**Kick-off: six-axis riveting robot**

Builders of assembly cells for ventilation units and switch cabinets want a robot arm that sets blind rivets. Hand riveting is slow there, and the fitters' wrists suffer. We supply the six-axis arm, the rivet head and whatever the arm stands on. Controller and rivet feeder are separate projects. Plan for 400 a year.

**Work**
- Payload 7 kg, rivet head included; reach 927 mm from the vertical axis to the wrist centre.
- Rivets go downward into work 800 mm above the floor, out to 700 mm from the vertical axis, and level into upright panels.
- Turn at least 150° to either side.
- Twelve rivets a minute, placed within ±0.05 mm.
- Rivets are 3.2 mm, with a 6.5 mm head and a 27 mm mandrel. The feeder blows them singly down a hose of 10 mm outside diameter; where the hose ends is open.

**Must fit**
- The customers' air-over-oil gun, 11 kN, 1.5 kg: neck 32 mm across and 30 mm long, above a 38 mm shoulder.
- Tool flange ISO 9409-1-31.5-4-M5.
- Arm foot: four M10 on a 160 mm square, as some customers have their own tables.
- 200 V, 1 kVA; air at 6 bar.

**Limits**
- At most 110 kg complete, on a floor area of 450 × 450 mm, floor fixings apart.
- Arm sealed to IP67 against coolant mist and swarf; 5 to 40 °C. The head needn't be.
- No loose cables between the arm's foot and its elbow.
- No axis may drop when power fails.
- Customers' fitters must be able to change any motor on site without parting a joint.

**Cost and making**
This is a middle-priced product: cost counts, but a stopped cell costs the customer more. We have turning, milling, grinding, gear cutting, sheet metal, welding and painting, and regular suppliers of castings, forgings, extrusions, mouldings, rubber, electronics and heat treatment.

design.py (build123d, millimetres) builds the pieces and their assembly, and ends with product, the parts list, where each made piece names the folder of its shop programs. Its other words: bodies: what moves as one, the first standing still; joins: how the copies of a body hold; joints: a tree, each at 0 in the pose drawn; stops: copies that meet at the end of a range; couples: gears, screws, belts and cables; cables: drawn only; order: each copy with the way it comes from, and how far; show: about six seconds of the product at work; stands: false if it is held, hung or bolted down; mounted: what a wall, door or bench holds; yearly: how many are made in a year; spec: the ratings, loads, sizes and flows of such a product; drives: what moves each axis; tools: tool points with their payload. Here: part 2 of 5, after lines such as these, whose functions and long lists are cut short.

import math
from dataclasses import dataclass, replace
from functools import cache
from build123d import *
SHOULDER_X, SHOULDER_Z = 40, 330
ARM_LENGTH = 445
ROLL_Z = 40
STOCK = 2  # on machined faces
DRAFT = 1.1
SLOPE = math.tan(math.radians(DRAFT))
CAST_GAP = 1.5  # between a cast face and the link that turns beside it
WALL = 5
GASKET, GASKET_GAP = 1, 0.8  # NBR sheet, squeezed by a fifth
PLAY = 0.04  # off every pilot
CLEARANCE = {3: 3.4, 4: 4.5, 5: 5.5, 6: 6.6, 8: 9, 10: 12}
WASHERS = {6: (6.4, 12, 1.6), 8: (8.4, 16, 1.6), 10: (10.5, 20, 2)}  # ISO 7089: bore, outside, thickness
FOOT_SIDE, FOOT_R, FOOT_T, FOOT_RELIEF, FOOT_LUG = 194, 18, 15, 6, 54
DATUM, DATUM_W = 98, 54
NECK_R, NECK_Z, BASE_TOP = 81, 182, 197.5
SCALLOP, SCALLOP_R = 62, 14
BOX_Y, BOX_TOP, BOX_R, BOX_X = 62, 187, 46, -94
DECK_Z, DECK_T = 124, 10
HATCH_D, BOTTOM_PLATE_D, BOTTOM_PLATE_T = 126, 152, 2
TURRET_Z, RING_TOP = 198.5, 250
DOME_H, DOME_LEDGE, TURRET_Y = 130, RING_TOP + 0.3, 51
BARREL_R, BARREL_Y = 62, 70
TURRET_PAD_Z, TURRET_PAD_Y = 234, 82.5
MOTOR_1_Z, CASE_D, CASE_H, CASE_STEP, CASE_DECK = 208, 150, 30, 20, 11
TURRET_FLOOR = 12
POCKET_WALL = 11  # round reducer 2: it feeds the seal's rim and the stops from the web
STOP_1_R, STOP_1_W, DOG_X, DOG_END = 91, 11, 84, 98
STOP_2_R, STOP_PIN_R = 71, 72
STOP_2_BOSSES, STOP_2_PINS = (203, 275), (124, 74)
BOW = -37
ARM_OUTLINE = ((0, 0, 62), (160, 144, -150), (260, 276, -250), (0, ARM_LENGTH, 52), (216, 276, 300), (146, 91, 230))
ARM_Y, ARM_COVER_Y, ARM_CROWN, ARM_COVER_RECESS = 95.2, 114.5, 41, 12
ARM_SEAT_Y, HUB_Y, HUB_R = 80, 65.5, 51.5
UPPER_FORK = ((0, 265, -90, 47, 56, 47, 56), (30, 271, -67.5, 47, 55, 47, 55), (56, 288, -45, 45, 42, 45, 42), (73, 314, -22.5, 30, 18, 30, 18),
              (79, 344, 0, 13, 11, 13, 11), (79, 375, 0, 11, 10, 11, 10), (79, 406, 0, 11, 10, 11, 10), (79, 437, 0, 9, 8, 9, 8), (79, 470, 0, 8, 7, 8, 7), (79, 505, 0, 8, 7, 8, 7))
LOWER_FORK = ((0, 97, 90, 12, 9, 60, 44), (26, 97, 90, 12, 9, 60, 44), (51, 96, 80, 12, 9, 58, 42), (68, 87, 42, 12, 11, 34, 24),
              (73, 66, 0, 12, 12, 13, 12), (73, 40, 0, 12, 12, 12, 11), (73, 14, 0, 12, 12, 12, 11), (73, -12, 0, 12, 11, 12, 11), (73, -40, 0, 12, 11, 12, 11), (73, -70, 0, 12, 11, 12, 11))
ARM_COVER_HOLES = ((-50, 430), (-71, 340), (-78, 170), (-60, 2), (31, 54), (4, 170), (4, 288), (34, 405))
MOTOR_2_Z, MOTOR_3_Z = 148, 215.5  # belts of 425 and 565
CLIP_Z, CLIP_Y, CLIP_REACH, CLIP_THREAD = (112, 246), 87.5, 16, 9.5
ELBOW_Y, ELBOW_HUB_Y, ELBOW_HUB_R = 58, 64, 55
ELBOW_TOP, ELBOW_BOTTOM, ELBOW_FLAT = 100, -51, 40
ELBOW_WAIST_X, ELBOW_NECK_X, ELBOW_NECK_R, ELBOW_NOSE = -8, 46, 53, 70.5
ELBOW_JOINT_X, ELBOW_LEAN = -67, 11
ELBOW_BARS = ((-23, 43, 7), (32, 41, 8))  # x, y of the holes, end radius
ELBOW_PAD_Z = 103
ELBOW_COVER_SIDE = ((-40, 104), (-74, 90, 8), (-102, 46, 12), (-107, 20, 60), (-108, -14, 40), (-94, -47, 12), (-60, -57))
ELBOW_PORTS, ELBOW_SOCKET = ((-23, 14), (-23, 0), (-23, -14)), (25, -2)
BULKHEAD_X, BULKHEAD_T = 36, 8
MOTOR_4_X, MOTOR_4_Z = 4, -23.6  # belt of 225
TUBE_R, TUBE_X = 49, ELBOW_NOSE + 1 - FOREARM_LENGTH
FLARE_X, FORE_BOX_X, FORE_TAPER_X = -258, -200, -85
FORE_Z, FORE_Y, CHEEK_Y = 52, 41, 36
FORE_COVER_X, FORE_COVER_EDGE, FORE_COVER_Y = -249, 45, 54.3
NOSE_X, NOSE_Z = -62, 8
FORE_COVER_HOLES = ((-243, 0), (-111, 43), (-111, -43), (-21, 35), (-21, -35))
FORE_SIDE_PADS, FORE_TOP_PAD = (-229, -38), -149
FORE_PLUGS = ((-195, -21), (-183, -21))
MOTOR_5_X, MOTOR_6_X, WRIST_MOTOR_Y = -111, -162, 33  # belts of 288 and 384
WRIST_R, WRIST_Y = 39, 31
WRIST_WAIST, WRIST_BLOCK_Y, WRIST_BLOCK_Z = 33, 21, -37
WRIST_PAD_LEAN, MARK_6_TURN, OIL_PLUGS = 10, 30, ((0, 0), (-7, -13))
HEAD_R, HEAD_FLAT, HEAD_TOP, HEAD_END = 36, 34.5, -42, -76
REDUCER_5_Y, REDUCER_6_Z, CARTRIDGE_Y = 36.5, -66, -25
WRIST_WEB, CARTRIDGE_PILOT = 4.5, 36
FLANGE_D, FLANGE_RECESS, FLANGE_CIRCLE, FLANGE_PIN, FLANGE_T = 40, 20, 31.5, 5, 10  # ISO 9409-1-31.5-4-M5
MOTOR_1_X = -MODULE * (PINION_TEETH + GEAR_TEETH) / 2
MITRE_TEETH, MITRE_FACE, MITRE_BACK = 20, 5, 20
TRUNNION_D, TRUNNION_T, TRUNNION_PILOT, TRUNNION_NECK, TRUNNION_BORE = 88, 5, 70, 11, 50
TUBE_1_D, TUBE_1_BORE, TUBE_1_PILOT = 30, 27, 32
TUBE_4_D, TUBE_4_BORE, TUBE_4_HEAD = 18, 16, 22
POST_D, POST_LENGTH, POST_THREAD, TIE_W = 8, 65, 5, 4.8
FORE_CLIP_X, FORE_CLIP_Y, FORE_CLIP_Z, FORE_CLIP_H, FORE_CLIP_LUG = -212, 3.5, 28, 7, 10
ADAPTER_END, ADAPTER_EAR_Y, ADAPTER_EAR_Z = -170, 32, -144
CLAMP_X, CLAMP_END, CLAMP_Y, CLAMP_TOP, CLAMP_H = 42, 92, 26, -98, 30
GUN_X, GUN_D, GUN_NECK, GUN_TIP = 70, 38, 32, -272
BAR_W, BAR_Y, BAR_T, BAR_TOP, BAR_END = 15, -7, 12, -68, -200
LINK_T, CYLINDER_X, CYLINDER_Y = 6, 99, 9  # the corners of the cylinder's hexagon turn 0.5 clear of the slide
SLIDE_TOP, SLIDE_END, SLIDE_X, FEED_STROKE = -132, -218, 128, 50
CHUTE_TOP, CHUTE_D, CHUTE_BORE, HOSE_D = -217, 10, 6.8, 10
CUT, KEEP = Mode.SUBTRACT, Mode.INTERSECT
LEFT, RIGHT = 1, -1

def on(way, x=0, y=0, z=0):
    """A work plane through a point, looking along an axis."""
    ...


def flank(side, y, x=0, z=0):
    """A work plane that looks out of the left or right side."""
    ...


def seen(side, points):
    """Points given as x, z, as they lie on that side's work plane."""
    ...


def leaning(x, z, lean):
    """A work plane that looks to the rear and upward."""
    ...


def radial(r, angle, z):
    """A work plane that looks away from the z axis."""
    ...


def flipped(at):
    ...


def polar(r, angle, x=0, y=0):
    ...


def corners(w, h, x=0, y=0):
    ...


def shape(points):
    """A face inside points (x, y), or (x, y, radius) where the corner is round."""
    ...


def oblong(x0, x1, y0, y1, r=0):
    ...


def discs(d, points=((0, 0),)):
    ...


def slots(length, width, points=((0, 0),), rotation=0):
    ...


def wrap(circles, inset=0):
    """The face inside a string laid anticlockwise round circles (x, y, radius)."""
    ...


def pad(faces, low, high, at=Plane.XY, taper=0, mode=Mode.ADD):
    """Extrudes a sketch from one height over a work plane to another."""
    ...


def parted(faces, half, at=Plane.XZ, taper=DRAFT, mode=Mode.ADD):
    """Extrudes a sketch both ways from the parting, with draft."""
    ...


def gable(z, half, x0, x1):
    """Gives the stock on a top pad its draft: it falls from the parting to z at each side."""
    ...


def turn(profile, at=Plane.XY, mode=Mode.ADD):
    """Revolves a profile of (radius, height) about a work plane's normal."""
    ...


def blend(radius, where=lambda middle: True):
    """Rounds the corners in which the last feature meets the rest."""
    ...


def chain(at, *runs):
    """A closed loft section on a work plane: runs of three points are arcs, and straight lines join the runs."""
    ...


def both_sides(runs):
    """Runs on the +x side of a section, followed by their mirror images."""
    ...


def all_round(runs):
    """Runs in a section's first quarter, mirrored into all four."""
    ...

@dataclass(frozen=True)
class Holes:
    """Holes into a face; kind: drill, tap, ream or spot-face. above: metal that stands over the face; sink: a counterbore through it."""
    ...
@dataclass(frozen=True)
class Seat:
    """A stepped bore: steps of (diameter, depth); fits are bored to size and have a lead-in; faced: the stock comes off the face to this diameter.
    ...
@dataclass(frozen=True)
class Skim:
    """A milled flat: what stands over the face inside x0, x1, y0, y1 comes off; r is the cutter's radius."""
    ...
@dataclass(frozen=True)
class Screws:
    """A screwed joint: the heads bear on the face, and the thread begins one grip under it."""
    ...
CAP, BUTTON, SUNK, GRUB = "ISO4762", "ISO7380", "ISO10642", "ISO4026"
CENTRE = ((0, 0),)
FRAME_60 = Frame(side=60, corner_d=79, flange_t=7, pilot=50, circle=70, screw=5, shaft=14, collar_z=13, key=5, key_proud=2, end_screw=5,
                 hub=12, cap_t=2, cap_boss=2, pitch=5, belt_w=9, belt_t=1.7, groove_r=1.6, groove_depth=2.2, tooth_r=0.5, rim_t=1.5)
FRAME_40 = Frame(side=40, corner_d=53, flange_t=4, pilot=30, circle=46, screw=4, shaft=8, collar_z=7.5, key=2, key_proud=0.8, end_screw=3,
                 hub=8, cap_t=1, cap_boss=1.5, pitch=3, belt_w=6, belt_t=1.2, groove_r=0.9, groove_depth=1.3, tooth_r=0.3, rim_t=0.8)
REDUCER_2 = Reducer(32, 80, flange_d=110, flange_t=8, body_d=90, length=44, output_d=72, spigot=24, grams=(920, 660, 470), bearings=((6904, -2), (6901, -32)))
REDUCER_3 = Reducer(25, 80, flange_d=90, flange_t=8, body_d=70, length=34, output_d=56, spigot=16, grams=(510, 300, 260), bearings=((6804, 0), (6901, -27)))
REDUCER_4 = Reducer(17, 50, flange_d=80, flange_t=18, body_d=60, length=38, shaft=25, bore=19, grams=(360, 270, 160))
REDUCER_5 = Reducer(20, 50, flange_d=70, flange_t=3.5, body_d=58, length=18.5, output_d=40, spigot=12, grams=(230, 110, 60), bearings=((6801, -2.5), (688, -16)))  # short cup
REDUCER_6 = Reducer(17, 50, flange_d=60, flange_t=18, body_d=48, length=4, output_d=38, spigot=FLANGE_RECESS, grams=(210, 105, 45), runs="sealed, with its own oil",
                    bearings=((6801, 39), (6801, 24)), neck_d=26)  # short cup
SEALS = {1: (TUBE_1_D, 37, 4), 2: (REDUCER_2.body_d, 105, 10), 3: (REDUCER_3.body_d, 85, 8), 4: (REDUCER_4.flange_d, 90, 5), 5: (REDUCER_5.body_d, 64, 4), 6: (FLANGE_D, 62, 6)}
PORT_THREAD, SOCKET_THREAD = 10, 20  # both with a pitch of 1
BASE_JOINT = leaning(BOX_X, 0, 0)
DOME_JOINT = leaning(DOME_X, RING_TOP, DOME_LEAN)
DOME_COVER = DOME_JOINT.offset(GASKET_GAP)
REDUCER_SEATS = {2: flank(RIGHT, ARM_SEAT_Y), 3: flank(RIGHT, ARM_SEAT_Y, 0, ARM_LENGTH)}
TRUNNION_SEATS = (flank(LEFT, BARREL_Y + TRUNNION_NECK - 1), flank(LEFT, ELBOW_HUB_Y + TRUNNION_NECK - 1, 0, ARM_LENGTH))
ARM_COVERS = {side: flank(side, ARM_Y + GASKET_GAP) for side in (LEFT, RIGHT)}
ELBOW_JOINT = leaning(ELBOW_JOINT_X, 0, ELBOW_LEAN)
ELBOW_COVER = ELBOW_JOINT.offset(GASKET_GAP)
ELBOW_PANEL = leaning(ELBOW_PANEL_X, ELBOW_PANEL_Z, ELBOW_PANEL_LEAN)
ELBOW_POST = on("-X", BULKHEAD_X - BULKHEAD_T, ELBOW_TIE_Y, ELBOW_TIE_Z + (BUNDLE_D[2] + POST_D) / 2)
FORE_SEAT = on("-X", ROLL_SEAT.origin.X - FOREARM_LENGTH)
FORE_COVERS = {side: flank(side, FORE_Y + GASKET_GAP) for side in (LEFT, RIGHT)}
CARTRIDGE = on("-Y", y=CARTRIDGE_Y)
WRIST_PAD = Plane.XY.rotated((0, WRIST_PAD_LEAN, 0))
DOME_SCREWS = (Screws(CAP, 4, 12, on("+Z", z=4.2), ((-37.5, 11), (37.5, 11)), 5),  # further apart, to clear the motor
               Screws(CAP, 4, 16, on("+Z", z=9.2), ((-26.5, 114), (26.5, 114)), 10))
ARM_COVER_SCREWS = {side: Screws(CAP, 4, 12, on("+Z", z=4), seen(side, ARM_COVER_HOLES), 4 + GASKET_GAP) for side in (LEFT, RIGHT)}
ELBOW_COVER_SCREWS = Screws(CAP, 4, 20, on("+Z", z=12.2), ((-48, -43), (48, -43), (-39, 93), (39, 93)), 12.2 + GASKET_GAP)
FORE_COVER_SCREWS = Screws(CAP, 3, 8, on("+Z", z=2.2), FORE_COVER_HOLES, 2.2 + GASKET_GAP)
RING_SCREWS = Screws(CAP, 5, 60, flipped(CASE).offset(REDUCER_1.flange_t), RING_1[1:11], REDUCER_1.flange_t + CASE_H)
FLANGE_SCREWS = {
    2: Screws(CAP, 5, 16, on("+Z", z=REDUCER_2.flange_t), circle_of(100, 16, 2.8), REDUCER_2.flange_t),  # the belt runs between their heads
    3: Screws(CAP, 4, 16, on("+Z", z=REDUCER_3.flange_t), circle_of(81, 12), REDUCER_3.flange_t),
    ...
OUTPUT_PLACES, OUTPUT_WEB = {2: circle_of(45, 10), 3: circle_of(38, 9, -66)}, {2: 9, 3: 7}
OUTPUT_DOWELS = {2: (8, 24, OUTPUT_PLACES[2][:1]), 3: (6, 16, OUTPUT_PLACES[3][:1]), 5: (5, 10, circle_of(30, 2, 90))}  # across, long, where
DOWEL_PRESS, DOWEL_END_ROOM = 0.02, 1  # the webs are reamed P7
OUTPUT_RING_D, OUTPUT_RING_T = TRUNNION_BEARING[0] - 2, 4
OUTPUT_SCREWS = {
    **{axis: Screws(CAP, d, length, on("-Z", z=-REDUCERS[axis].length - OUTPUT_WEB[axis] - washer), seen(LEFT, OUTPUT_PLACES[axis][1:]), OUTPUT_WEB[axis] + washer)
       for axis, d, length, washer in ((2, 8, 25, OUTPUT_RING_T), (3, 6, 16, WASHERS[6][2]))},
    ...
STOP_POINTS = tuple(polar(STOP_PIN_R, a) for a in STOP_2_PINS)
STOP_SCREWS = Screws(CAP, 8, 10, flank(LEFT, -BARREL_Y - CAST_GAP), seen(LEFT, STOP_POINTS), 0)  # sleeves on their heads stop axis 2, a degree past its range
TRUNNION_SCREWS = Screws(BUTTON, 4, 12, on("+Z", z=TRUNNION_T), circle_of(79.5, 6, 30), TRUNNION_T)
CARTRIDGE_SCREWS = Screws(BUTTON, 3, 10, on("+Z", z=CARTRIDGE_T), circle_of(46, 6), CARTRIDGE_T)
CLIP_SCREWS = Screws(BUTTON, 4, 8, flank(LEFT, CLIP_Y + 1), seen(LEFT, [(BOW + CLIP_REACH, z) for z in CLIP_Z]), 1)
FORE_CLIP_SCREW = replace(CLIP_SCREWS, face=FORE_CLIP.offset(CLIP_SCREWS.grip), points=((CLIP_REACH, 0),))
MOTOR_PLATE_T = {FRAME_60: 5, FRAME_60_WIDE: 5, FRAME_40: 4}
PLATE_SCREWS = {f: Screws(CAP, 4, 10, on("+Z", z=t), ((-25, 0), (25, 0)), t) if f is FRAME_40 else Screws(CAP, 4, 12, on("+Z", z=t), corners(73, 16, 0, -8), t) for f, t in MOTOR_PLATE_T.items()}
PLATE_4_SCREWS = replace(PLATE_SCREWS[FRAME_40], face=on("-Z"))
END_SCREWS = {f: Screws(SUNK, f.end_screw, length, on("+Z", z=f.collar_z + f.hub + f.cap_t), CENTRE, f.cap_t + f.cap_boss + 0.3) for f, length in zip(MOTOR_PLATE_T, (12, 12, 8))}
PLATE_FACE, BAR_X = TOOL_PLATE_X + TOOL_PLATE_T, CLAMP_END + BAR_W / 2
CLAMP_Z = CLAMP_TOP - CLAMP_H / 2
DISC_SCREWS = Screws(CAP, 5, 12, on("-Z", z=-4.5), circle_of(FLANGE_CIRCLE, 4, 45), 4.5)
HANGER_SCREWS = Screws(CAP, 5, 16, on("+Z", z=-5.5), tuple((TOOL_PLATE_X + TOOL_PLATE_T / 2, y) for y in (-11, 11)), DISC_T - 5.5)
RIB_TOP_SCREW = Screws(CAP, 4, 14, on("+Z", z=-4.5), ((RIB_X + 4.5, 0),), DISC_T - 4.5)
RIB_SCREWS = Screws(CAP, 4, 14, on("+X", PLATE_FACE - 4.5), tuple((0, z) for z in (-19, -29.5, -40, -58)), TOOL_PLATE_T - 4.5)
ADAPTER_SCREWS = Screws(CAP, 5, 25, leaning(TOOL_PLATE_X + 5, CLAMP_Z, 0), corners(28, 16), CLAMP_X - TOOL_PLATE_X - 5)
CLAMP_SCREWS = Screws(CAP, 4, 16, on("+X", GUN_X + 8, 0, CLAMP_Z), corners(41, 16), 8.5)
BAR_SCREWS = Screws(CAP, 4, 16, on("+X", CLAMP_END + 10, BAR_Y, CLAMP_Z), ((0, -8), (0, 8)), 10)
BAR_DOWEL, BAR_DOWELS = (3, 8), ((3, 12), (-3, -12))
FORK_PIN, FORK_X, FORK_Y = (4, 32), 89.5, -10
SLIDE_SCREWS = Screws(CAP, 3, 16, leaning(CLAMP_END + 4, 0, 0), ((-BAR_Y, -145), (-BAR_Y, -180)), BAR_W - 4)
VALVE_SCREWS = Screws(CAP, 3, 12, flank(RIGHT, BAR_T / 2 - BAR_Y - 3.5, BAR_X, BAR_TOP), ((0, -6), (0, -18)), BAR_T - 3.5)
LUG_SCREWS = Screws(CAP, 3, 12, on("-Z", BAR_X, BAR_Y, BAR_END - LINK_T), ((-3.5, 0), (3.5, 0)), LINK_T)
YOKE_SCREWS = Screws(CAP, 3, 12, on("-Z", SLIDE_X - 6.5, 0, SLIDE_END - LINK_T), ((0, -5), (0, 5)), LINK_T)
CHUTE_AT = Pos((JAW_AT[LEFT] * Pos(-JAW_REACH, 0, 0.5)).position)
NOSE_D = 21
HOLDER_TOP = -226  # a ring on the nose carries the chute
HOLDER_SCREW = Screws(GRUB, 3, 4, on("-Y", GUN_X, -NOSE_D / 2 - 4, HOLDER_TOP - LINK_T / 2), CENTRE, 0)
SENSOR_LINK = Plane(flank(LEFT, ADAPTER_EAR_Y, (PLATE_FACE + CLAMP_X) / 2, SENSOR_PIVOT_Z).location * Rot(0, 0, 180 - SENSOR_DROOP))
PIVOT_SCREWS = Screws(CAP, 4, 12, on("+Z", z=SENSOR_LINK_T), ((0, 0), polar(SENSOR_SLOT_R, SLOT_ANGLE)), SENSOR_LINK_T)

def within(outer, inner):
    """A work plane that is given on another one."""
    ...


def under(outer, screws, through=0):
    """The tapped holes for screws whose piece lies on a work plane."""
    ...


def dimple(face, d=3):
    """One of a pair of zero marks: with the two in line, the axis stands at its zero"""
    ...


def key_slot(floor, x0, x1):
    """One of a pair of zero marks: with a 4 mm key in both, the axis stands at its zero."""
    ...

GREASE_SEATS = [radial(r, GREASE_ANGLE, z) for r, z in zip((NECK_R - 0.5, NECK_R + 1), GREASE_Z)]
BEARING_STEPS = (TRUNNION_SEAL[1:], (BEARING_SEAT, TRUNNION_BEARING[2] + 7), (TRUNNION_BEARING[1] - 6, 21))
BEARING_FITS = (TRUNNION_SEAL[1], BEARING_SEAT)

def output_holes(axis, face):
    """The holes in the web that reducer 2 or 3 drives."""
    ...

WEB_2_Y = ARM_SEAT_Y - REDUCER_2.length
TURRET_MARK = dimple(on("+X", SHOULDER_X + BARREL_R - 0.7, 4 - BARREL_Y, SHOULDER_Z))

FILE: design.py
TURRET_CUTS = (
    Seat("seat of the gear case", on("-Z", z=TURRET_Z), ((CASE_D, MOTOR_1_Z - TURRET_Z),), (CASE_D,), 2 * NECK_R + 3),
    RING_SCREWS.tapped(through=TURRET_FLOOR),
    *(Skim("seat of a stop pad", on("-Z", z=TURRET_Z), (DOG_X - 7, DOG_END + 7, *sorted((side * STOP_1_W / 2, side * 19))), 6, TURRET_Z - BOX_TOP) for side in (LEFT, RIGHT)),
    key_slot(on("-X", -NECK_R - 1.5, 0, TURRET_Z).rotated((90, 0, 0)), -1, 16),
    TURRET_MARK,
    Seat("seat of reducer 2", flank(RIGHT, BARREL_Y, SHOULDER_X, SHOULDER_Z), (SEALS[2][1:], (REDUCER_2.body_d + 4, BARREL_Y - WEB_2_Y), (REDUCER_2.spigot, 46)),
         (SEALS[2][1], REDUCER_2.spigot), 2 * BARREL_R + 2, in_line=REDUCER_2.spigot),
    *output_holes(2, flank(RIGHT, WEB_2_Y, SHOULDER_X, SHOULDER_Z)),
    Seat("seat of the trunnion bearing", flank(LEFT, BARREL_Y, SHOULDER_X, SHOULDER_Z), BEARING_STEPS, BEARING_FITS, 2 * BARREL_R + 2),
    Seat("face for the output screws", flank(LEFT, OUTPUT_WEB[2] - WEB_2_Y, SHOULDER_X, SHOULDER_Z), (), faced=OUTPUT_RING_D + 4),
    *(Skim("accessory pad", flank(side, TURRET_PAD_Y, 0, TURRET_PAD_Z), (-36, 36, -15, 15), 10) for side in (LEFT, RIGHT)),
    *(Holes("in the accessory pad", flank(side, TURRET_PAD_Y, 0, TURRET_PAD_Z), ((-12.5, 0), (12.5, 0)), 6, 8, "tap", False) for side in (LEFT, RIGHT)),
    Skim("face for the dome", DOME_JOINT, (-63, 63, 0, 154), 10),
    *(under(DOME_COVER, screws) for screws in DOME_SCREWS),
)

ARM_MARKS = (dimple(on("+X", BARREL_R + 0.2, -87)), dimple(on("+X", HUB_R - 0.4, -70, ARM_LENGTH)))
ARM_CUTS = (
    *ARM_MARKS,
    *(Skim("face for the cover", flank(side, ARM_Y, 0, ARM_LENGTH / 2), (-125, 105, -330, 330)) for side in (LEFT, RIGHT)),
    *(Seat(f"seat of reducer {axis}", REDUCER_SEATS[axis].offset(16), ((unit.flange_d + 1, 16), (unit.body_d, depth)), (unit.body_d,)) for axis, unit, depth in ((2, REDUCER_2, 26), (3, REDUCER_3, 32))),
    under(REDUCER_SEATS[2], FLANGE_SCREWS[2], ARM_SEAT_Y - BARREL_Y - 1),
    under(REDUCER_SEATS[3], FLANGE_SCREWS[3]),
    *(Seat("seat of a trunnion", seat.offset(14), ((TRUNNION_D + 1, 14), (TRUNNION_PILOT, 24)), (TRUNNION_PILOT,), in_line=TRUNNION_PILOT) for seat in TRUNNION_SEATS),
    *(under(seat, TRUNNION_SCREWS, TRUNNION_NECK - 2) for seat in TRUNNION_SEATS),
    *(Skim("ledges for a motor plate", flank(RIGHT, ARM_SEAT_Y, BOW, z), (-42, 42, -30, 14), 5, 6) for z in (MOTOR_2_Z, MOTOR_3_Z)),
    *(under(flank(RIGHT, ARM_SEAT_Y, BOW, z), PLATE_SCREWS[FRAME_60], 8) for z in (MOTOR_2_Z, MOTOR_3_Z)),
    Holes("for the stop screws", flank(RIGHT, ARM_SEAT_Y), STOP_POINTS, STOP_SCREWS.d, ARM_SEAT_Y - BARREL_Y - CAST_GAP, "tap", above=2),
    *(Skim("seat of a harness clip", flank(LEFT, CLIP_Y, BOW, z), (-14, 26, -12, 12), 5) for z in CLIP_Z),
    CLIP_SCREWS.tapped(through=CLIP_THREAD),
    *(under(ARM_COVERS[side], ARM_COVER_SCREWS[side]) for side in (LEFT, RIGHT)),
)

WEB_3_Y = ARM_SEAT_Y - REDUCER_3.length
POST_FACE = on("-X", MOTOR_4_X + MOTOR_PLATE_T[FRAME_40], 0, MOTOR_4_Z)
POST_HOLES = PLATE_4_SCREWS.tapped(POST_FACE)
ELBOW_PLUG = on("+Z", ELBOW_BARS[0][0], 0, ELBOW_PAD_Z)
ELBOW_MARK, MARK_4_R = dimple(on("+X", ELBOW_HUB_R - 0.5, -55)), TUBE_R + 0.7
ELBOW_CUTS = (
    Seat("seat of reducer 3", flank(RIGHT, ELBOW_HUB_Y), (SEALS[3][1:], (REDUCER_3.body_d + 4, ELBOW_HUB_Y - WEB_3_Y), (REDUCER_3.spigot, 29)),
         (SEALS[3][1], REDUCER_3.spigot), 2 * ELBOW_HUB_R, in_line=REDUCER_3.spigot),
    *output_holes(3, flank(RIGHT, WEB_3_Y)),
    Seat("seat of the trunnion bearing", flank(LEFT, ELBOW_HUB_Y), BEARING_STEPS, BEARING_FITS, 2 * ELBOW_HUB_R),
    Holes("for the output screws", flank(LEFT, OUTPUT_WEB[3] + STOCK - WEB_3_Y), OUTPUT_SCREWS[3].points, WASHERS[6][1] + 0.5, STOCK, "spot-face", False),
    Seat("seat of reducer 4", on("+X", ELBOW_NOSE, 0, ROLL_Z), (SEALS[4][1:], (REDUCER_4.flange_d + 4, ELBOW_NOSE - BULKHEAD_X - 2), (REDUCER_4.body_d, ELBOW_NOSE - BULKHEAD_X), (43, 46)),
         (SEALS[4][1], REDUCER_4.body_d), 2 * ELBOW_NECK_R),
    OUTPUT_SCREWS[4].clear(on("+X", BULKHEAD_X, 0, ROLL_Z), depth=BULKHEAD_T + STOCK),
    Seat("back of the bulkhead", on("-X", BULKHEAD_X - BULKHEAD_T, 0, ROLL_Z), (), faced=62),
    Skim("posts for the motor plate", POST_FACE, (-35, 35, -21, 16), 10),
    POST_HOLES,
    Holes("for the harness post", ELBOW_POST.offset(STOCK), CENTRE, POST_D + 3, STOCK, "spot-face", False),
    Holes("for the harness post", flipped(ELBOW_POST).offset(BULKHEAD_T + 2), CENTRE, POST_THREAD, BULKHEAD_T + 2 + STOCK, "tap"),
    key_slot(on("+Z", ELBOW_NOSE, 0, ROLL_Z + MARK_4_R), -14, 2),
    ELBOW_MARK,
    Skim("accessory pads", on("+Z", z=ELBOW_PAD_Z), (-45, 55, -105, 105), height=STOCK + 1.5),
    Holes("in the accessory pads", on("+Z", z=ELBOW_PAD_Z), tuple((x, side * y) for x, y, _ in ELBOW_BARS for side in (LEFT, RIGHT)), 6, 9, "tap", False),
    Holes("for the lifting eye", ELBOW_PLUG, CENTRE, 10, 14, "tap"),
    Skim("face for the cover", ELBOW_JOINT, (-66, 66, -108, 158)),
    under(ELBOW_COVER, ELBOW_COVER_SCREWS),
)

FORE_TOP = on("+Z", z=FORE_Z + 0.5)
FORE_PLUG_SCREWS = Screws(GRUB, 6, 8, FORE_TOP, FORE_PLUGS, 0)
CHEEK_MARK = dimple(within(WRIST_PAD, on("+Z", 0, WRIST_Y + 3.3, WRIST_R - 1)), 2)
FOREARM_CUTS = (
    *(Skim("face for the cover", flank(side, FORE_Y), (FORE_COVER_X - 1, 55, -66, 66), 10, 9) for side in (LEFT, RIGHT)),
    *(Seat("seat in the cheek", flank(side, FORE_Y), ((REDUCER_5.flange_d + 0.5, FORE_Y - REDUCER_5_Y), (REDUCER_5.body_d, 10.5)), (REDUCER_5.body_d,), in_line=d)
      for side, d in ((LEFT, REDUCER_5.body_d), (RIGHT, 0))),
    *(under(flank(side, REDUCER_5_Y), FLANGE_SCREWS[5], REDUCER_5_Y - WRIST_Y - CAST_GAP) for side in (LEFT, RIGHT)),
    *(Skim("ledges for a motor plate", flank(side, WRIST_MOTOR_Y, x), (-9.5, 9.5, -35, 35), 5) for side, x in ((LEFT, MOTOR_5_X), (RIGHT, MOTOR_6_X))),
    *(under(flank(side, WRIST_MOTOR_Y, x).rotated((0, 90, 0)), PLATE_SCREWS[FRAME_40], 7) for side, x in ((LEFT, MOTOR_5_X), (RIGHT, MOTOR_6_X))),
    *(under(cover, replace(FORE_COVER_SCREWS, points=points), through) for cover in FORE_COVERS.values() for points, through in ((FORE_COVER_HOLES[:3], 0), (FORE_COVER_HOLES[3:], FORE_Y - CHEEK_Y))),
    Seat("seat of reducer 4", on("-X", TUBE_X), ((REDUCER_4.flange_d, 2.5), (TUBE_4_HEAD, 8.5), (TUBE_4_D + 0.5, 14)), (REDUCER_4.flange_d, TUBE_4_HEAD), 2 * TUBE_R + 6),
    FLANGE_SCREWS[4].tapped(FORE_SEAT, 10),
    Skim("accessory pad", FORE_TOP, (FORE_TOP_PAD - 35, FORE_TOP_PAD + 35, -26, 26), 10),
    Holes("in the accessory pad", FORE_TOP, corners(32, 32, FORE_TOP_PAD), 4, 6, "tap", False),
    FORE_PLUG_SCREWS.tapped(through=9),
    FORE_CLIP_SCREW.tapped(through=2 * FORE_CLIP_Y),
    key_slot(on("+Z", TUBE_X, 0, MARK_4_R), -2, 16),
    CHEEK_MARK,
)

WRIST_PLUGS = Screws(GRUB, 6, 6, on("+X", WRIST_R - 0.7), OIL_PLUGS, 0)  # filler and vent for the fluid grease of the mitre gears; turned downward, they drain it
WRIST_MARKS = (dimple(within(WRIST_PAD, on("+Z", 0, WRIST_Y - 2.5, WRIST_R - 0.3)), 2), dimple(radial(HEAD_R - 1, MARK_6_TURN, HEAD_END + 2), 2))
HEAD_HOLES = under(on("+Z", z=REDUCER_6_Z), FLANGE_SCREWS[6])
WEB_5 = on("-Y", y=REDUCER_5_Y - REDUCER_5.length - WRIST_WEB)

WRIST_CUTS = (
    Seat("seat of reducer 5", flank(LEFT, WRIST_Y), (SEALS[5][1:], (REDUCER_5.body_d + 2, WRIST_Y - REDUCER_5_Y + REDUCER_5.length)), (SEALS[5][1],), 2 * WRIST_R + 3),
    Holes("for the spigot of reducer 5", WEB_5, CENTRE, REDUCER_5.spigot, WRIST_WEB + STOCK, "ream"),
    Holes("for the dowels", WEB_5, OUTPUT_DOWELS[5][2], OUTPUT_DOWELS[5][0] - DOWEL_PRESS, WRIST_WEB + STOCK, "ream"),
    OUTPUT_SCREWS[5].clear(flank(LEFT, REDUCER_5_Y - REDUCER_5.length), depth=WRIST_WEB + STOCK),
    Seat("seat of the cartridge", flank(RIGHT, WRIST_Y), (SEALS[5][1:], (REDUCER_5.body_d + 2, WRIST_Y + CARTRIDGE_Y), (CARTRIDGE_PILOT, WRIST_Y + REDUCER_5_Y - REDUCER_5.length - WRIST_WEB)),
         (SEALS[5][1], CARTRIDGE_PILOT), 2 * WRIST_R + 3),
    under(CARTRIDGE, CARTRIDGE_SCREWS),
    Seat("seat of reducer 6", on("-Z", z=HEAD_END), (SEALS[6][1:], (REDUCER_6.flange_d, REDUCER_6_Z + REDUCER_6.flange_t - HEAD_END), (REDUCER_6.neck_d + 1, -MITRE_BACK - HEAD_END), (24, 66)),
         (SEALS[6][1], REDUCER_6.flange_d), 2 * HEAD_R + 3),
    HEAD_HOLES,
    WRIST_PLUGS.tapped(on("+X", WRIST_R + 0.5), 10),
    *(Skim("flat of the head", flank(side, HEAD_FLAT, 0, (HEAD_TOP + HEAD_END) / 2), (-16, 16, -28, 28), 10) for side in (LEFT, RIGHT)),
    *WRIST_MARKS,
)

JOINT_FACE = on("-Z")


def counterbored(screws, d, above):
    """Holes that are drilled from a cover's joint face and counterbored from outside."""
    return (Holes(f"for M{screws.d} screws", JOINT_FACE, tuple((x, -y) for x, y in screws.points), CLEARANCE[screws.d], screws.grip),
            Holes(f"for M{screws.d} screws", screws.face.offset(above), screws.points, d, above, "spot-face", False))


DOME_COVER_CUTS = (Skim("joint face", JOINT_FACE, (-90, 90, -185, 40)), *(screws.clear(above=12) for screws in DOME_SCREWS))
ARM_COVER_CUTS = {side: (Skim("joint face", on("-Z", 0, -side * ARM_LENGTH / 2), (-125, 105, -330, 330)), *counterbored(ARM_COVER_SCREWS[side], ARM_COVER_RECESS, 9)) for side in (LEFT, RIGHT)}
COVER_PANEL = Plane(ELBOW_COVER.location.inverse() * ELBOW_PANEL.location)
ELBOW_COVER_CUTS = (
    Skim("joint face", JOINT_FACE, (-95, 95, -140, 90)),
    replace(ELBOW_COVER_SCREWS.clear(above=18), sink=10),
    Holes("for the air ports", COVER_PANEL, ELBOW_PORTS, PORT_THREAD, 4, "tap", above=0.5, fine=1),
    Holes("for the user socket", COVER_PANEL, (ELBOW_SOCKET,), SOCKET_THREAD, 4, "tap", above=0.5, fine=1),
)
SIDE_PAD_FACE = on("+Z", z=FORE_COVER_Y + 0.7 - FORE_Y - GASKET_GAP)
PAD_PLUGS = Screws(GRUB, 4, 4, SIDE_PAD_FACE, tuple((x, y) for x in FORE_SIDE_PADS for y in (-10, 10)), 0)  # shut the unused holes
LANE_W, LANE_Y = 28, WRIST_MOTOR_Y + END_SCREWS[FRAME_40].face.origin.Z + 0.9
FORE_COVER_CUTS = (
    Skim("joint face", JOINT_FACE, (FORE_COVER_X - 60, 100, -70, 70)),
    Skim("lane for the pulleys", on("-Z", z=LANE_Y - FORE_Y - GASKET_GAP), (MOTOR_6_X - LANE_W / 2 - 2, LANE_W / 2, -LANE_W / 2, LANE_W / 2), 10),
    replace(FORE_COVER_SCREWS.clear(above=6), sink=6),
    *(replace(PAD_PLUGS, points=PAD_PLUGS.points[k:k + 2]).tapped(through=wall) for k, wall in ((0, 8.5), (2, 5))),
)

FLANGE_DOWEL, FLANGE_MARK = ((FLANGE_CIRCLE / 2, 0),), dimple(radial(FLANGE_D / 2, MARK_6_TURN, 2), 2)
FLANGE_CUTS = (DISC_SCREWS.tapped(through=FLANGE_T), Holes("for the dowel", on("-Z"), FLANGE_DOWEL, FLANGE_PIN, 5.5, "ream", False), FLANGE_MARK,
               replace(OUTPUT_SCREWS[6].clear(on("-Z", z=FLANGE_T - OUTPUT_SCREWS[6].grip), FLANGE_T - OUTPUT_SCREWS[6].grip), sink=6))
DISC_CUTS = (DISC_SCREWS.clear(above=5.5), HANGER_SCREWS.clear(above=5.5), RIB_TOP_SCREW.clear(above=4.5), Holes("for the dowel", on("+Z"), FLANGE_DOWEL, FLANGE_PIN, 5, "ream", False))
RIB_CUTS = (RIB_SCREWS.tapped(), RIB_TOP_SCREW.tapped())
TOOL_PLATE_CUTS = (RIB_SCREWS.clear(above=4.5), ADAPTER_SCREWS.clear(above=5), HANGER_SCREWS.tapped())
ADAPTER_CUTS = (ADAPTER_SCREWS.clear(on("+X", CLAMP_X, 0, CLAMP_Z), depth=CLAMP_X - PLATE_FACE), under(SENSOR_LINK, PIVOT_SCREWS),
                Holes("for hose clips", on("+X", CLAMP_X, 0, ADAPTER_END + 11), ((-7, 0), (17, 0)), CLEARANCE[4], CLAMP_X - PLATE_FACE))
CLAMP_BEVEL = 10
CLAMP_RECESSES = tuple(Skim("recess in the side", flank(side, CLAMP_Y - 1, GUN_X - 2, CLAMP_TOP - 10.5), (-7, 7, -7.5, 7.5), 2, 1.5) for side in (LEFT, RIGHT))
CLIP_HOLES = tuple(Holes("for a hose clip", face, CENTRE, 3, 4, "tap", False)
                   for face in (flank(RIGHT, CLAMP_Y, CLAMP_X + 8, CLAMP_Z), flank(RIGHT, CLAMP_Y - CLAMP_BEVEL / 2, CLAMP_END - CLAMP_BEVEL / 2, CLAMP_Z).rotated((0, 0, 45))))
CLAMP_CUTS = (ADAPTER_SCREWS.tapped(), CLAMP_SCREWS.tapped(), *CLAMP_RECESSES, CLIP_HOLES[0])
CAP_DOWEL_HOLES = Holes("for the dowels", on("+X", CLAMP_END, BAR_Y, CLAMP_Z), BAR_DOWELS, BAR_DOWEL[0], BAR_DOWEL[1] / 2, "ream", False)
CLAMP_CAP_CUTS = (CLAMP_SCREWS.clear(above=CLAMP_END - GUN_X - 8), BAR_SCREWS.tapped(through=9), *CLAMP_RECESSES, CLIP_HOLES[1], CAP_DOWEL_HOLES)
BAR_CUTS = (BAR_SCREWS.clear(above=BAR_W - 10), SLIDE_SCREWS.clear(above=4), LUG_SCREWS.tapped(), VALVE_SCREWS.clear(above=3.5),
            replace(CAP_DOWEL_HOLES, face=flipped(CAP_DOWEL_HOLES.face), points=seen(LEFT, BAR_DOWELS), depth=CAP_DOWEL_HOLES.depth + 1),
            Holes("for a hose clip", flank(RIGHT, BAR_T / 2 - BAR_Y, BAR_X, CLAMP_Z), ((0, -3.5), (0, 3.5)), 3, BAR_T, "tap"))
LUG_CUTS = (LUG_SCREWS.clear(), Holes("for the cylinder", on("-Z", CYLINDER_X, CYLINDER_Y, BAR_END - LINK_T), CENTRE, 8, LINK_T, "tap", fine=1),
            Holes("for the fork's pin", on("-Z", FORK_X, FORK_Y, BAR_END - LINK_T), CENTRE, FORK_PIN[0] - DOWEL_PRESS, LINK_T, "ream"))
YOKE_CUTS = (YOKE_SCREWS.clear(), Holes("for the piston rod", on("-Z", CYLINDER_X, CYLINDER_Y, SLIDE_END - LINK_T), CENTRE, 4, LINK_T, "tap"))
HOLDER_CUTS = (Seat("bore for the nose", on("+Z", GUN_X, 0, HOLDER_TOP), ((NOSE_D, LINK_T + 0.5),), (NOSE_D,)),
               Skim("slot of the fork", on("+Z", FORK_X, FORK_Y, HOLDER_TOP - LINK_T - 0.3), (-3, 7, -FORK_PIN[0] / 2 - PLAY, FORK_PIN[0] / 2 + PLAY), 1.5, LINK_T + 0.5),
               Holes("for the chute", on("+Z", CHUTE_AT.position.X, CHUTE_AT.position.Y, HOLDER_TOP), CENTRE, CHUTE_D, LINK_T, "ream"), HOLDER_SCREW.tapped(through=4.5))


# ---------------------------------------------------------------- outer bodies, with their machining stock


@cache
def base_cone(inset=0):
    """Square at the foot, round at the neck, with a scallop over each bolt."""
    half, neck = FOOT_SIDE / 2 - 0.5 - inset, NECK_R - inset
    foot = [[(half, 0)], [polar(21 - inset, a, 71, 71) for a in (4, 45, 86)], [(0, half)]]
    rings = [[[polar(r, 0)], [polar(r, a) for a in (1.5, 45, 88.5)], [(0, r)]] for r in (neck + 0.4, neck)]
    heights = (FOOT_T, NECK_Z, BASE_TOP + STOCK)
    with BuildPart() as cone:
        add(Solid.make_loft([chain(Plane.XY.offset(z), *all_round(runs)) for z, runs in zip(heights, (foot, *rings))], ruled=True))
        for quarter in range(4):
            near = SCALLOP - 3.5 - inset
            pad(oblong(near, 140, near, 140, SCALLOP_R + 3.5 + inset), NECK_Z, FOOT_T - 1, Plane.XY.rotated((0, 0, 90 * quarter)), DRAFT, CUT)
            if not inset:
                blend(6, lambda middle: middle.Z > FOOT_T + 1)
    return cone.part


def box_outline(inset=0, bottom=FOOT_RELIEF):
    """The rear box of the base, seen from behind."""
    low, high, r = BOX_Y + 2 - inset, BOX_Y - 1.6 - inset, BOX_R - inset
    return shape([(-low, bottom), (low, bottom), (high, BOX_TOP - inset, r), (-high, BOX_TOP - inset, r)])


@cache
def base_skin():
    half = FOOT_SIDE / 2
    lug = [(half - FOOT_LUG, half - 0.3, 3), (half - FOOT_LUG, 70, 3), (70, half - FOOT_LUG, 3), (half - 0.3, half - FOOT_LUG, 3), (half - 0.3, half - 0.3, FOOT_R)]
    with BuildPart() as base:
        add(base_cone())
        pad(box_outline(bottom=FOOT_RELIEF + 1), BOX_X - STOCK, -40, Plane.YZ)
        blend(4, lambda middle: middle.Z > BOX_TOP - BOX_R)
        pad(oblong(-half, half, -half, half, FOOT_R), FOOT_RELIEF, FOOT_T, taper=DRAFT)
        for quarter in range(4):
            pad(shape(lug), FOOT_RELIEF, -STOCK, Plane.XY.rotated((0, 0, 90 * quarter)), taper=2)
        pad(oblong(-STOP_1_R, 3 - NECK_R, -STOP_1_W / 2, STOP_1_W / 2, 1), BOX_TOP - 1, BASE_TOP - 1.5, taper=2)  # the stop of axis 1, met just past its range
        for angle in (0, -90):
            pad(oblong(half - 5, DATUM + STOCK, -DATUM_W / 2, DATUM_W / 2, 1.5), FOOT_RELIEF, FOOT_T - 0.5, Plane.XY.rotated((0, 0, angle)), taper=2)
        pad(discs(BOTTOM_PLATE_D), FOOT_RELIEF, FOOT_RELIEF - STOCK, taper=10)
    return base.part


@cache
def dome(inset=0, bottom=RING_TOP - 12):
    """Half an ellipsoid on a short cylinder, about axis 1."""
    with BuildPart() as part:
        with BuildSketch(Plane.XZ):
            with BuildLine():
                arc = EllipticalCenterArc((0, RING_TOP), NECK_R - inset, DOME_H - inset, start_angle=0, arc_size=90)
                Polyline(arc @ 1, (0, bottom), (NECK_R - inset, bottom), arc @ 0)
            make_face()
        revolve(axis=Axis.Z)
    return part.part


@cache
def turret_head():
    """Dome and front web, between the two flat sides."""
    with BuildPart() as head:
        add(dome())
        with BuildSketch(Plane.XY.offset(RING_TOP)):
            Circle(NECK_R - 0.3)
            add(oblong(SHOULDER_X, 100, -100, 100), mode=KEEP)
        extrude(amount=60)
        for side in (LEFT, RIGHT):
            pad(shape([(side * TURRET_Y, 400), (side * TURRET_Y, RING_TOP, 9), (side * 100, RING_TOP - 20), (side * 100, 400)]), -100, 100, Plane.YZ, mode=CUT)
    return head.part


@cache
def turret_skin():
    barrel = flank(LEFT, 0, SHOULDER_X, SHOULDER_Z)
    low, end = TURRET_Z - STOCK, BARREL_Y + STOCK
    with BuildPart() as turret:
        turn([(0, low), (NECK_R, low), (NECK_R, RING_TOP - 3, 6), (0, RING_TOP + 2)])
        add(turret_head())
        turn([(0, -end), (BARREL_R - 0.8, -end), (BARREL_R + 0.6, 0), (BARREL_R - 0.6, 63, 2), (BARREL_R - 4, 63), (BARREL_R - 4.3, end), (0, end)], barrel)
        blend(4)
        for side in (LEFT, RIGHT):
            pad(slots(47, 24), -10, STOCK, flank(side, TURRET_PAD_Y, 0, TURRET_PAD_Z), taper=8)
            blend(1)
        # The dog of axis 1 in front, the zero mark behind, the two stops of axis 2 on the right
        parted(shape([(78, 200), (DOG_X, 200), (DOG_X, BOX_TOP + 1.5), (DOG_END, BOX_TOP + 1.5, 2), (DOG_END, 216, 3), (78, 226)]), 8, taper=2)
        fillet([e for e in turret.edges(Select.LAST) if abs(e.center().Y) > 7.9 and e.center().X > 86], 1.5)
        parted(oblong(-NECK_R - 4, -75, 200, 212, 2), 19, taper=2)
        parted(shape([(74, 200), (85, 200, 2), (85, 221, 2), (74, 227)]), 17, taper=6)
        pad(discs(15.6, [polar(STOP_2_R, a) for a in STOP_2_BOSSES]), 48, BARREL_Y - 2, flank(RIGHT, 0, SHOULDER_X, SHOULDER_Z), DRAFT)
        blend(2)
        for a in STOP_2_BOSSES:  # webs from the stops to the barrel
            pad(slots(26, 12, [polar(STOP_2_R - 8, a)], a), 48, 60.5, flank(RIGHT, 0, SHOULDER_X, SHOULDER_Z), DRAFT)
        turn([(BARREL_R, -1.8), (BARREL_R + 1.3, -0.8), (BARREL_R + 1.4, 0), (BARREL_R + 1.3, 0.8), (BARREL_R, 1.8)], barrel)  # seam on the parting
    return turret.part


@cache
def arm_edges(z):
    """The x of the lower arm's rear and front edge at a height between its axes."""
    with BuildSketch() as strip:
        add(wrap(ARM_OUTLINE))
        z = min(max(z, 0), ARM_LENGTH)
        add(oblong(-200, 200, z - 0.05, z + 0.05), mode=KEEP)
    box = strip.sketch.bounding_box()
    return box.min.X, box.max.X


@cache
def fork_gap(rows, wall=0):
    """The room between two cheeks of the lower arm, its edges rounded; with a wall, that much larger."""
    rows = [*((-y, z, 180 - way, *rest) for y, z, way, *rest in rows[:0:-1]), *rows]
    sections = []
    for y, z, way, *roundings in rows:
        def spot(x, depth):
            return Vector(x, *polar(depth + wall, way, y, z))

        curves, tails = [], []
        for k, out in enumerate((-1, 1)):
            length, depth = (size - wall for size in roundings[2 * k:2 * k + 2])
            edge = arm_edges(round(spot(0, depth).Z))[k] + out * (3 - abs(y) / 60 - wall)
            curves.append([spot(edge - out * length, 0), spot(edge - out * length * 0.48, 0), spot(edge - out * length * 0.06, depth * 0.42), spot(edge, depth)])
            tails.append([spot(edge, depth), spot(edge + out * 12, depth + 2), spot(edge + out * 12, -12 - wall)])
        rim = [*tails[1], *tails[0][::-1]]
        sections.append(Wire([Edge.make_bezier(*curves[0][::-1]), Edge.make_line(curves[0][0], curves[1][0]), Edge.make_bezier(*curves[1]),
                              *(Edge.make_line(a, b) for a, b in zip(rim, rim[1:]))]))
    with BuildPart() as middle:
        pad(shape([polar(-5, way, y, z) for y, z, way, *_ in rows]), -120, 120, Plane.YZ)
    return Solid.make_loft(sections), middle.part


@cache
def arm_skin():
    lug = wrap([(*point, 9) for point in STOP_POINTS[::-1]] + [(0, 0, 58)])
    with BuildPart() as arm:
        parted(wrap(ARM_OUTLINE, -ARM_Y * SLOPE), ARM_Y + STOCK)
        for gap in (*fork_gap(UPPER_FORK), *fork_gap(LOWER_FORK)):
            add(gap, mode=CUT)
        for side in (LEFT, RIGHT):
            turn([(0, HUB_Y), (HUB_R - 0.5, HUB_Y, 1.5), (HUB_R, 92), (0, 92)], flank(side, 0, 0, ARM_LENGTH))
        pad(discs(116), BARREL_Y + CAST_GAP, 88, flank(LEFT, 0))
        pad(lug, BARREL_Y + CAST_GAP, 88, Plane.XZ)
    return arm.part


@cache
def arm_cover_body(wall=0):
    """The right cover of the lower arm over its joint face: an arc from the rim up to a flat ridge."""
    height, rim = ARM_COVER_Y - ARM_Y - GASKET_GAP, 2
    radius = (ARM_CROWN**2 + (height - rim) ** 2) / (2 * (height - rim))
    sweep_angle = math.degrees(math.asin((ARM_CROWN - wall) / (radius - wall)))
    ridge = wrap(ARM_OUTLINE, ARM_CROWN)
    rear = on("-Y", arm_edges(200)[0] + ARM_CROWN, 200)
    arc = [polar(radius - wall, 90 + sweep_angle * k / 2, 0, height - radius) for k in range(3)]
    low = -STOCK - bool(wall)
    section = chain(rear, arc, [(arc[2][0] - 0.15, low)], [(0, low)])
    with BuildPart() as body:
        add(Solid.sweep(Face(section), ridge.outer_wire()))
        pad(ridge, low, height - wall)
    return body.part


def elbow_section(inset=0, bottom=ELBOW_BOTTOM):
    """Half of the elbow's rear section: upright sides that curve in to a flat top. Top and bottom have draft."""
    y, top, low, r = ELBOW_Y - inset, ELBOW_TOP - inset, bottom + inset, 9 - inset
    return [[(0, low - (y - r) * SLOPE)], [polar(r, a, y - r, low + r) for a in (-90, -45, 0)], [(y, ROLL_Z), (y - 3.2, 68 - inset / 5), (y - 12, top - 7 + inset / 2)],
            [(y - 12.5, top - 6 + inset / 2), (y - 16.2 + inset * 0.35, top - 1.6 + inset * 0.15), (ELBOW_FLAT - 3.5, top)], [(0, top + ELBOW_FLAT * SLOPE)]]


def neck_section(inset=0):
    """Half of the elbow's section where it has become round on top."""
    r = ELBOW_NECK_R - inset
    return [[(0, inset - 1)], [polar(9 - inset, a, ELBOW_NECK_R - 9, 9) for a in (-90, -45, 0)], *([polar(r, a, 0, ROLL_Z) for a in run] for run in ((0, 28, 56), (57, 69, 81), (90,)))]


@cache
def elbow_body(inset=0):
    with BuildPart() as body:
        pad(Face(chain(Plane.XY, *both_sides(elbow_section(inset)))), -90, ELBOW_WAIST_X, Plane.YZ)
        add(Solid.make_loft([chain(Plane.YZ.offset(ELBOW_WAIST_X), *both_sides(elbow_section(inset, 0))),
                             chain(Plane.YZ.offset(ELBOW_NECK_X), *both_sides(neck_section(inset)))], ruled=True))
    return body.part


@cache
def elbow_skin():
    end, r, neck = ELBOW_HUB_Y + STOCK, ELBOW_HUB_R, ELBOW_NECK_R + 0.4
    with BuildPart() as elbow:
        add(elbow_body())
        split(bisect_by=ELBOW_JOINT.offset(STOCK), keep=Keep.BOTTOM)
        turn([(0, -end), (HUB_R - 0.7, -end), (HUB_R - 0.5, -61, 3), (r - 0.6, -58.5), (r + 0.6, 0), (r - 0.6, 58.5), (HUB_R - 0.5, 61, 3), (HUB_R - 0.7, end), (0, end)], flank(LEFT, 0))
        turn([(0, 20), (neck, 20), (neck, ELBOW_NECK_X + 6, 25), (TUBE_R + 0.5, 64, 20), (TUBE_R + 0.5, ELBOW_NOSE + STOCK), (0, ELBOW_NOSE + STOCK)], on("+X", z=ROLL_Z))
        for x, y, radius in ELBOW_BARS:
            middle = (x, 0, radius + 0.4)
            pad(wrap([(x, -y, radius - 0.4), middle, (x, y, radius - 0.4), middle]), 52, ELBOW_PAD_Z + STOCK + 2)
            blend(2)
        gable(ELBOW_PAD_Z + STOCK, ELBOW_NECK_R, -40, 50)
        parted(oblong(ELBOW_NECK_X + 6, ELBOW_NOSE - 1, ROLL_Z + TUBE_R - 3, ROLL_Z + TUBE_R + 3.5, 1), 6, taper=2)  # zero mark
    return elbow.part


@cache
def elbow_cover_body(wall=0):
    """The elbow's rear cover over its joint face; its back falls away toward both sides."""
    side_view = shape([*ELBOW_COVER_SIDE, (0, -57), (0, 104)])
    with BuildSketch() as profile:
        add(side_view)
        if wall:
            offset(amount=-wall, kind=Kind.INTERSECTION)
    falls = ((42, 0), (46, 1), (49.5, 4), (52, 8), (59, 26))  # y, and how far the back has come forward there
    place = ELBOW_COVER.location.inverse()
    sections = [place * Pos(ahead, y - math.copysign(0.75 * wall, y), 0) * (Plane.XZ * profile.face().outer_wire()) for y, ahead in (*((-y, a) for y, a in falls[::-1]), *falls)]
    stretch = 1 / math.cos(math.radians(ELBOW_LEAN))
    rims = [chain(Plane.XY.offset(z), *both_sides([[(y, h * stretch) for y, h in run] for run in elbow_section(wall + z / 30)])) for z in (-STOCK - bool(wall), 50)]
    with BuildPart() as body:
        add(Solid.make_loft(sections, ruled=True))
        add(Solid.make_loft(rims, ruled=True), mode=KEEP)
    return body.part


@cache
def forearm_body(inset=0, half=FORE_Y + 4):
    """From the round tube to a crowned box, which tapers to the wrist."""
    def box(height, r):
        return [[polar(r, a, half - r, height - inset - 0.8 - r) for a in (0, 45, 88.5)], [(0, height - inset)]]

    tube = [[polar(TUBE_R - inset - 0.2, a) for a in (2, 45, 87)], [(0, TUBE_R - inset - 0.2)]]
    rows = ((FLARE_X, tube), (FORE_BOX_X, box(FORE_Z, 9)), (FORE_TAPER_X, box(FORE_Z, 9)), (0, box(WRIST_R + 0.5, 4)))
    return Solid.make_loft([chain(Plane.YZ.offset(x), *all_round(runs)) for x, runs in rows], ruled=True)


@cache
def wrist_gap(wall=0):
    """The room between the forearm's cheeks; two ramps let the wrist bend to 135 degrees."""
    x, z = NOSE_X - wall, NOSE_Z - 0.4 * wall
    with BuildPart() as gap:
        pad(shape([(60, -z - 60), (60, z + 60), (x - 60, z + 60), (x, z, 12 - wall), (x, -z, 12 - wall), (x - 60, -z - 60)]), -CHEEK_Y - 4 * wall, CHEEK_Y + 4 * wall, Plane.XZ)
        if not wall:
            fillet([e for e in gap.edges() if abs(e.center().Y) > CHEEK_Y - 0.1 and e.center().X < x + 1 and abs(e.center().Z) < z + 59], 6)
    return gap.part


@cache
def forearm_skin():
    half = FORE_Y + STOCK
    with BuildPart() as forearm:
        add(forearm_body())
        turn([(0, -half), (WRIST_R - 0.6, -half), (WRIST_R + 0.3, 0), (WRIST_R - 0.6, half), (0, half)], flank(LEFT, 0))
        turn([(0, TUBE_X - STOCK), (TUBE_R, TUBE_X - STOCK), (TUBE_R, FLARE_X - 10), (TUBE_R + 0.6, FLARE_X - 9), (TUBE_R + 0.6, FLARE_X + 1), (0, FLARE_X + 1)], Plane.YZ)
        add(wrist_gap(), mode=CUT)
        for side in (LEFT, RIGHT):
            pad(oblong(FORE_COVER_X + 1.5, 60, -70, 70), half, 60, flank(side, 0), mode=CUT)
            pad(discs(2 * WRIST_R - 2), WRIST_Y + CAST_GAP, CHEEK_Y, flank(side, 0))
        pad(shape([(FORE_TOP_PAD + way * x, way * y, 5) for way in (1, -1) for x, y in ((21, -21), (21.5, 0), (21, 21))]), FORE_Z - 3, FORE_TOP.origin.Z + STOCK + 2)
        blend(1)
        gable(FORE_TOP.origin.Z + STOCK, 22, FORE_TOP_PAD - 25, FORE_TOP_PAD + 25)
        parted(oblong(TUBE_X + 1, TUBE_X + 35, TUBE_R - 3, TUBE_R + 2.5, 1), 6, taper=2)  # zero mark
    return forearm.part


@cache
def fore_cover_body(wall=0):
    """A forearm cover over its joint face: crowned, creased where the forearm turns, domed at the wrist."""
    joint = FORE_Y + GASKET_GAP
    edge, crown, low = FORE_COVER_EDGE - joint, FORE_COVER_Y - joint, -STOCK - bool(wall)
    rows = ((FORE_COVER_X + 1.3 * wall, 28, 6.5), (FORE_BOX_X, FORE_Z - 3, crown), (FORE_TAPER_X, FORE_Z - 3, crown), (0, WRIST_R - 0.7, crown))
    sections = []
    for x, half, top in rows:
        half -= 1.3 * wall
        sections.append(chain(Plane.YZ.offset(x), [(half + 0.1, low)], [(half - 0.1, edge - 0.65 * wall), (0, top - wall), (0.1 - half, edge - 0.65 * wall)], [(-half - 0.1, low)]))
    with BuildPart() as body:
        add(Solid.make_loft(sections, ruled=True))
        revolve(Face(sections[-1]).split(Plane.XZ, Keep.TOP), Axis.Z, 180)
        split(bisect_by=leaning(rows[0][0] + 0.1, 0, 1.5), keep=Keep.BOTTOM)
    return body.part

@cache
def wrist_skin():
    half, end = WRIST_Y + STOCK, HEAD_END - STOCK
    neck = [(WRIST_WAIST, 0), (WRIST_WAIST - 1, WRIST_Y - 0.5, 24), (1 - WRIST_WAIST, WRIST_Y - 0.5, 24)]
    with BuildPart() as wrist:
        pad(shape([*neck, *((-p[0], -p[1], *p[2:]) for p in neck)]), HEAD_TOP - 9, 0)
        turn([(0, 1), (HEAD_R + 10, 1), (HEAD_R + 10, HEAD_TOP + 4), (HEAD_R - 3, HEAD_TOP - 10), (0, HEAD_TOP - 10)], mode=KEEP)
        turn([(0, end), (HEAD_R - 1, end), (HEAD_R - 1, HEAD_END + 4), (HEAD_R, HEAD_END + 5), (HEAD_R, HEAD_TOP - 7, 4), (WRIST_Y - 2, HEAD_TOP + 1), (0, HEAD_TOP + 1)])
        turn([(0, -half), (WRIST_R - 0.4, -half), (WRIST_R + 0.3, 0), (WRIST_R - 0.4, half), (0, half)], flank(LEFT, 0))
        parted(oblong(0.5 - WRIST_R, WRIST_R - 0.5, WRIST_BLOCK_Z, 0, 3), WRIST_BLOCK_Y, taper=2)
        parted(oblong(-12, 12, WRIST_R - 5, WRIST_R + 1.2, 1), 15, within(WRIST_PAD, Plane.XZ), taper=2)
    return wrist.part


# ---------------------------------------------------------------- cored rooms and raw castings


@cache
def base_room():
    with BuildPart() as room:
        add(base_cone(WALL))
        pad(box_outline(13, 26), BOX_X, -40, Plane.YZ)
        pad(oblong(-120, 120, -120, 120), DECK_Z - DECK_T - STOCK, DECK_Z + 3, mode=CUT)
        blend(2.5)
        pad(box_outline(13, 26), BOX_X - 8, -64, Plane.YZ)
        pad(discs(HATCH_D), -4, FOOT_T + 1)
        pad(discs(TUBE_1_PILOT - 2 * STOCK), DECK_Z - 20, DECK_Z + 10)
        pad(oblong(-70, 70, FOOT_T - 1, 24), -13, 5, BASE_JOINT, mode=CUT)  # for the cover's lower screws
        pad(discs(16), -6.5, 2.5, GREASE_SEATS[1], mode=CUT)
        blend(2.5)
    return room.part


@cache
def turret_room():
    inside, floor = NECK_R - WALL, MOTOR_1_Z + TURRET_FLOOR
    barrel = flank(LEFT, 0, SHOULDER_X, SHOULDER_Z)
    web, bore = OUTPUT_WEB[2] - WEB_2_Y + STOCK, BEARING_STEPS[-1][0] / 2 - STOCK
    with BuildPart() as room:
        add(dome(WALL, floor))
        with BuildSketch(Plane.XY.offset(RING_TOP - 5)):
            Circle(inside - 0.5)
            add(oblong(SHOULDER_X + WALL, 100, -100, 100), mode=KEEP)
        extrude(amount=60)
        for side in (LEFT, RIGHT):
            wall = side * (TURRET_Y - WALL)
            pad(shape([(wall, 400), (wall, RING_TOP - 9, 10), (side * 100, RING_TOP - 9), (side * 100, 400)]), -100, 100, Plane.YZ, mode=CUT)
            pad(slots(42, 18), -14, 0, flank(side, TURRET_PAD_Y, 0, TURRET_PAD_Z), mode=CUT)
            blend(2.5)
            pad(oblong(*sorted((side * 32, side * 60)), -4, 18, 4), -13, 20, DOME_JOINT, mode=CUT)
            blend(2)
        pad(discs(2 * BARREL_R - 4), -80, web, barrel, mode=CUT)
        blend(2.5)
        turn([(0, web), (BARREL_R - 6, web, 3), (BARREL_R - 6, BARREL_Y - 20, 3), (bore, BARREL_Y - 20), (bore, BARREL_Y + 8), (0, BARREL_Y + 8)], barrel)
        for y, up in DOME_SCREWS[1].points:
            pad(slots(40, 12, [(y + math.copysign(14, y), up)]), -12, 20, DOME_JOINT, mode=CUT)
        pocket, lip = -WEB_2_Y - STOCK, REDUCER_2.body_d / 2 + 3
        turn([(0, 0), (10, 0), (10, pocket), (BARREL_R - POCKET_WALL, pocket, 3), (BARREL_R - POCKET_WALL, -57, 2.5), (lip, -57), (lip, -BARREL_Y - 8), (0, -BARREL_Y - 8)], barrel)
        turn([(0, TURRET_Z - 8), (CASE_D / 2 - STOCK, TURRET_Z - 8), (CASE_D / 2 - STOCK, MOTOR_1_Z - STOCK, 2.5), (58, MOTOR_1_Z - STOCK), (58, floor + 1), (0, floor + 1)])
        with BuildSketch(Plane.XY.offset(MOTOR_1_Z - STOCK - 1)):
            add(oblong(MOTOR_1_X - 32, 0, -32, 32))
            Circle(inside - 0.3, mode=KEEP)
        extrude(amount=TURRET_FLOOR + 5)
    return room.part


@cache
def dome_opening():
    """What the dome cover takes of the turret's outer body."""
    with BuildPart() as opening:
        pad(oblong(-70, 70, -20, 160), STOCK, 60, DOME_JOINT)
        split(bisect_by=Plane.XY.offset(DOME_LEDGE), keep=Keep.TOP)
    return opening.part


def bosses(d, points, spine):
    """Screw bosses that widen into the wall, away from a line down the middle."""
    with BuildSketch() as sketch:
        for point in map(Vector, points):
            out = point + (point - Edge.make_line(*spine).closest_points(point)[0]).normalized() * 12
            add(wrap([(point.X, point.Y, d / 2), (out.X, out.Y, d / 2 + 4)]))
    return sketch.sketch


def cover_bosses(side, d):
    return bosses(d, seen(side, ARM_COVER_HOLES), seen(side, ((-25, 0), (-25, ARM_LENGTH))))


@cache
def arm_room():
    seat = ARM_SEAT_Y + STOCK
    clip_bar = shape([(-50, STOCK), (-50, -WALL), (CLIP_REACH - 24, -WALL), (CLIP_REACH - 6, -CLIP_THREAD), (50, -CLIP_THREAD), (50, STOCK)])
    with BuildPart() as room:
        parted(wrap(ARM_OUTLINE, WALL - ARM_Y * SLOPE), ARM_Y + 8)
        for gap in (*fork_gap(UPPER_FORK, WALL), *fork_gap(LOWER_FORK, WALL)):
            add(gap, mode=CUT)
        pad(discs(2 * BARREL_R + 4), -seat, seat, Plane.XZ, mode=CUT)
        blend(2)
        pad(discs(15, STOP_POINTS), BARREL_Y + 3, seat, flank(RIGHT, 0), mode=CUT)
        with BuildSketch(flank(RIGHT, ARM_SEAT_Y - 8, BOW)):
            add(oblong(-50, 50, MOTOR_2_Z - 44, MOTOR_3_Z + 20))
            add(oblong(-31.5, 31.5, MOTOR_2_Z - 35, MOTOR_3_Z + 40, 4), mode=CUT)
        extrude(amount=8 + STOCK, mode=CUT)
        for z in CLIP_Z:  # the bars for the harness clips are deep only at the screw's end
            pad(clip_bar, -6, 6, on("+Z", BOW, CLIP_Y, z), mode=CUT)
        for side in (LEFT, RIGHT):
            pad(cover_bosses(side, 11), ARM_SEAT_Y - 1, ARM_Y + 10, flank(side, 0), mode=CUT)
        for axis, unit in ((2, REDUCER_2), (3, REDUCER_3)):
            pad(discs(unit.body_d - 2 * STOCK), -20, 12, REDUCER_SEATS[axis])
        for at in TRUNNION_SEATS:
            pad(discs(TRUNNION_PILOT - 2 * STOCK), -14, 14, at)
        pad(discs(TRUNNION_D - 3), STOCK, 14, TRUNNION_SEATS[1])
    return room.part
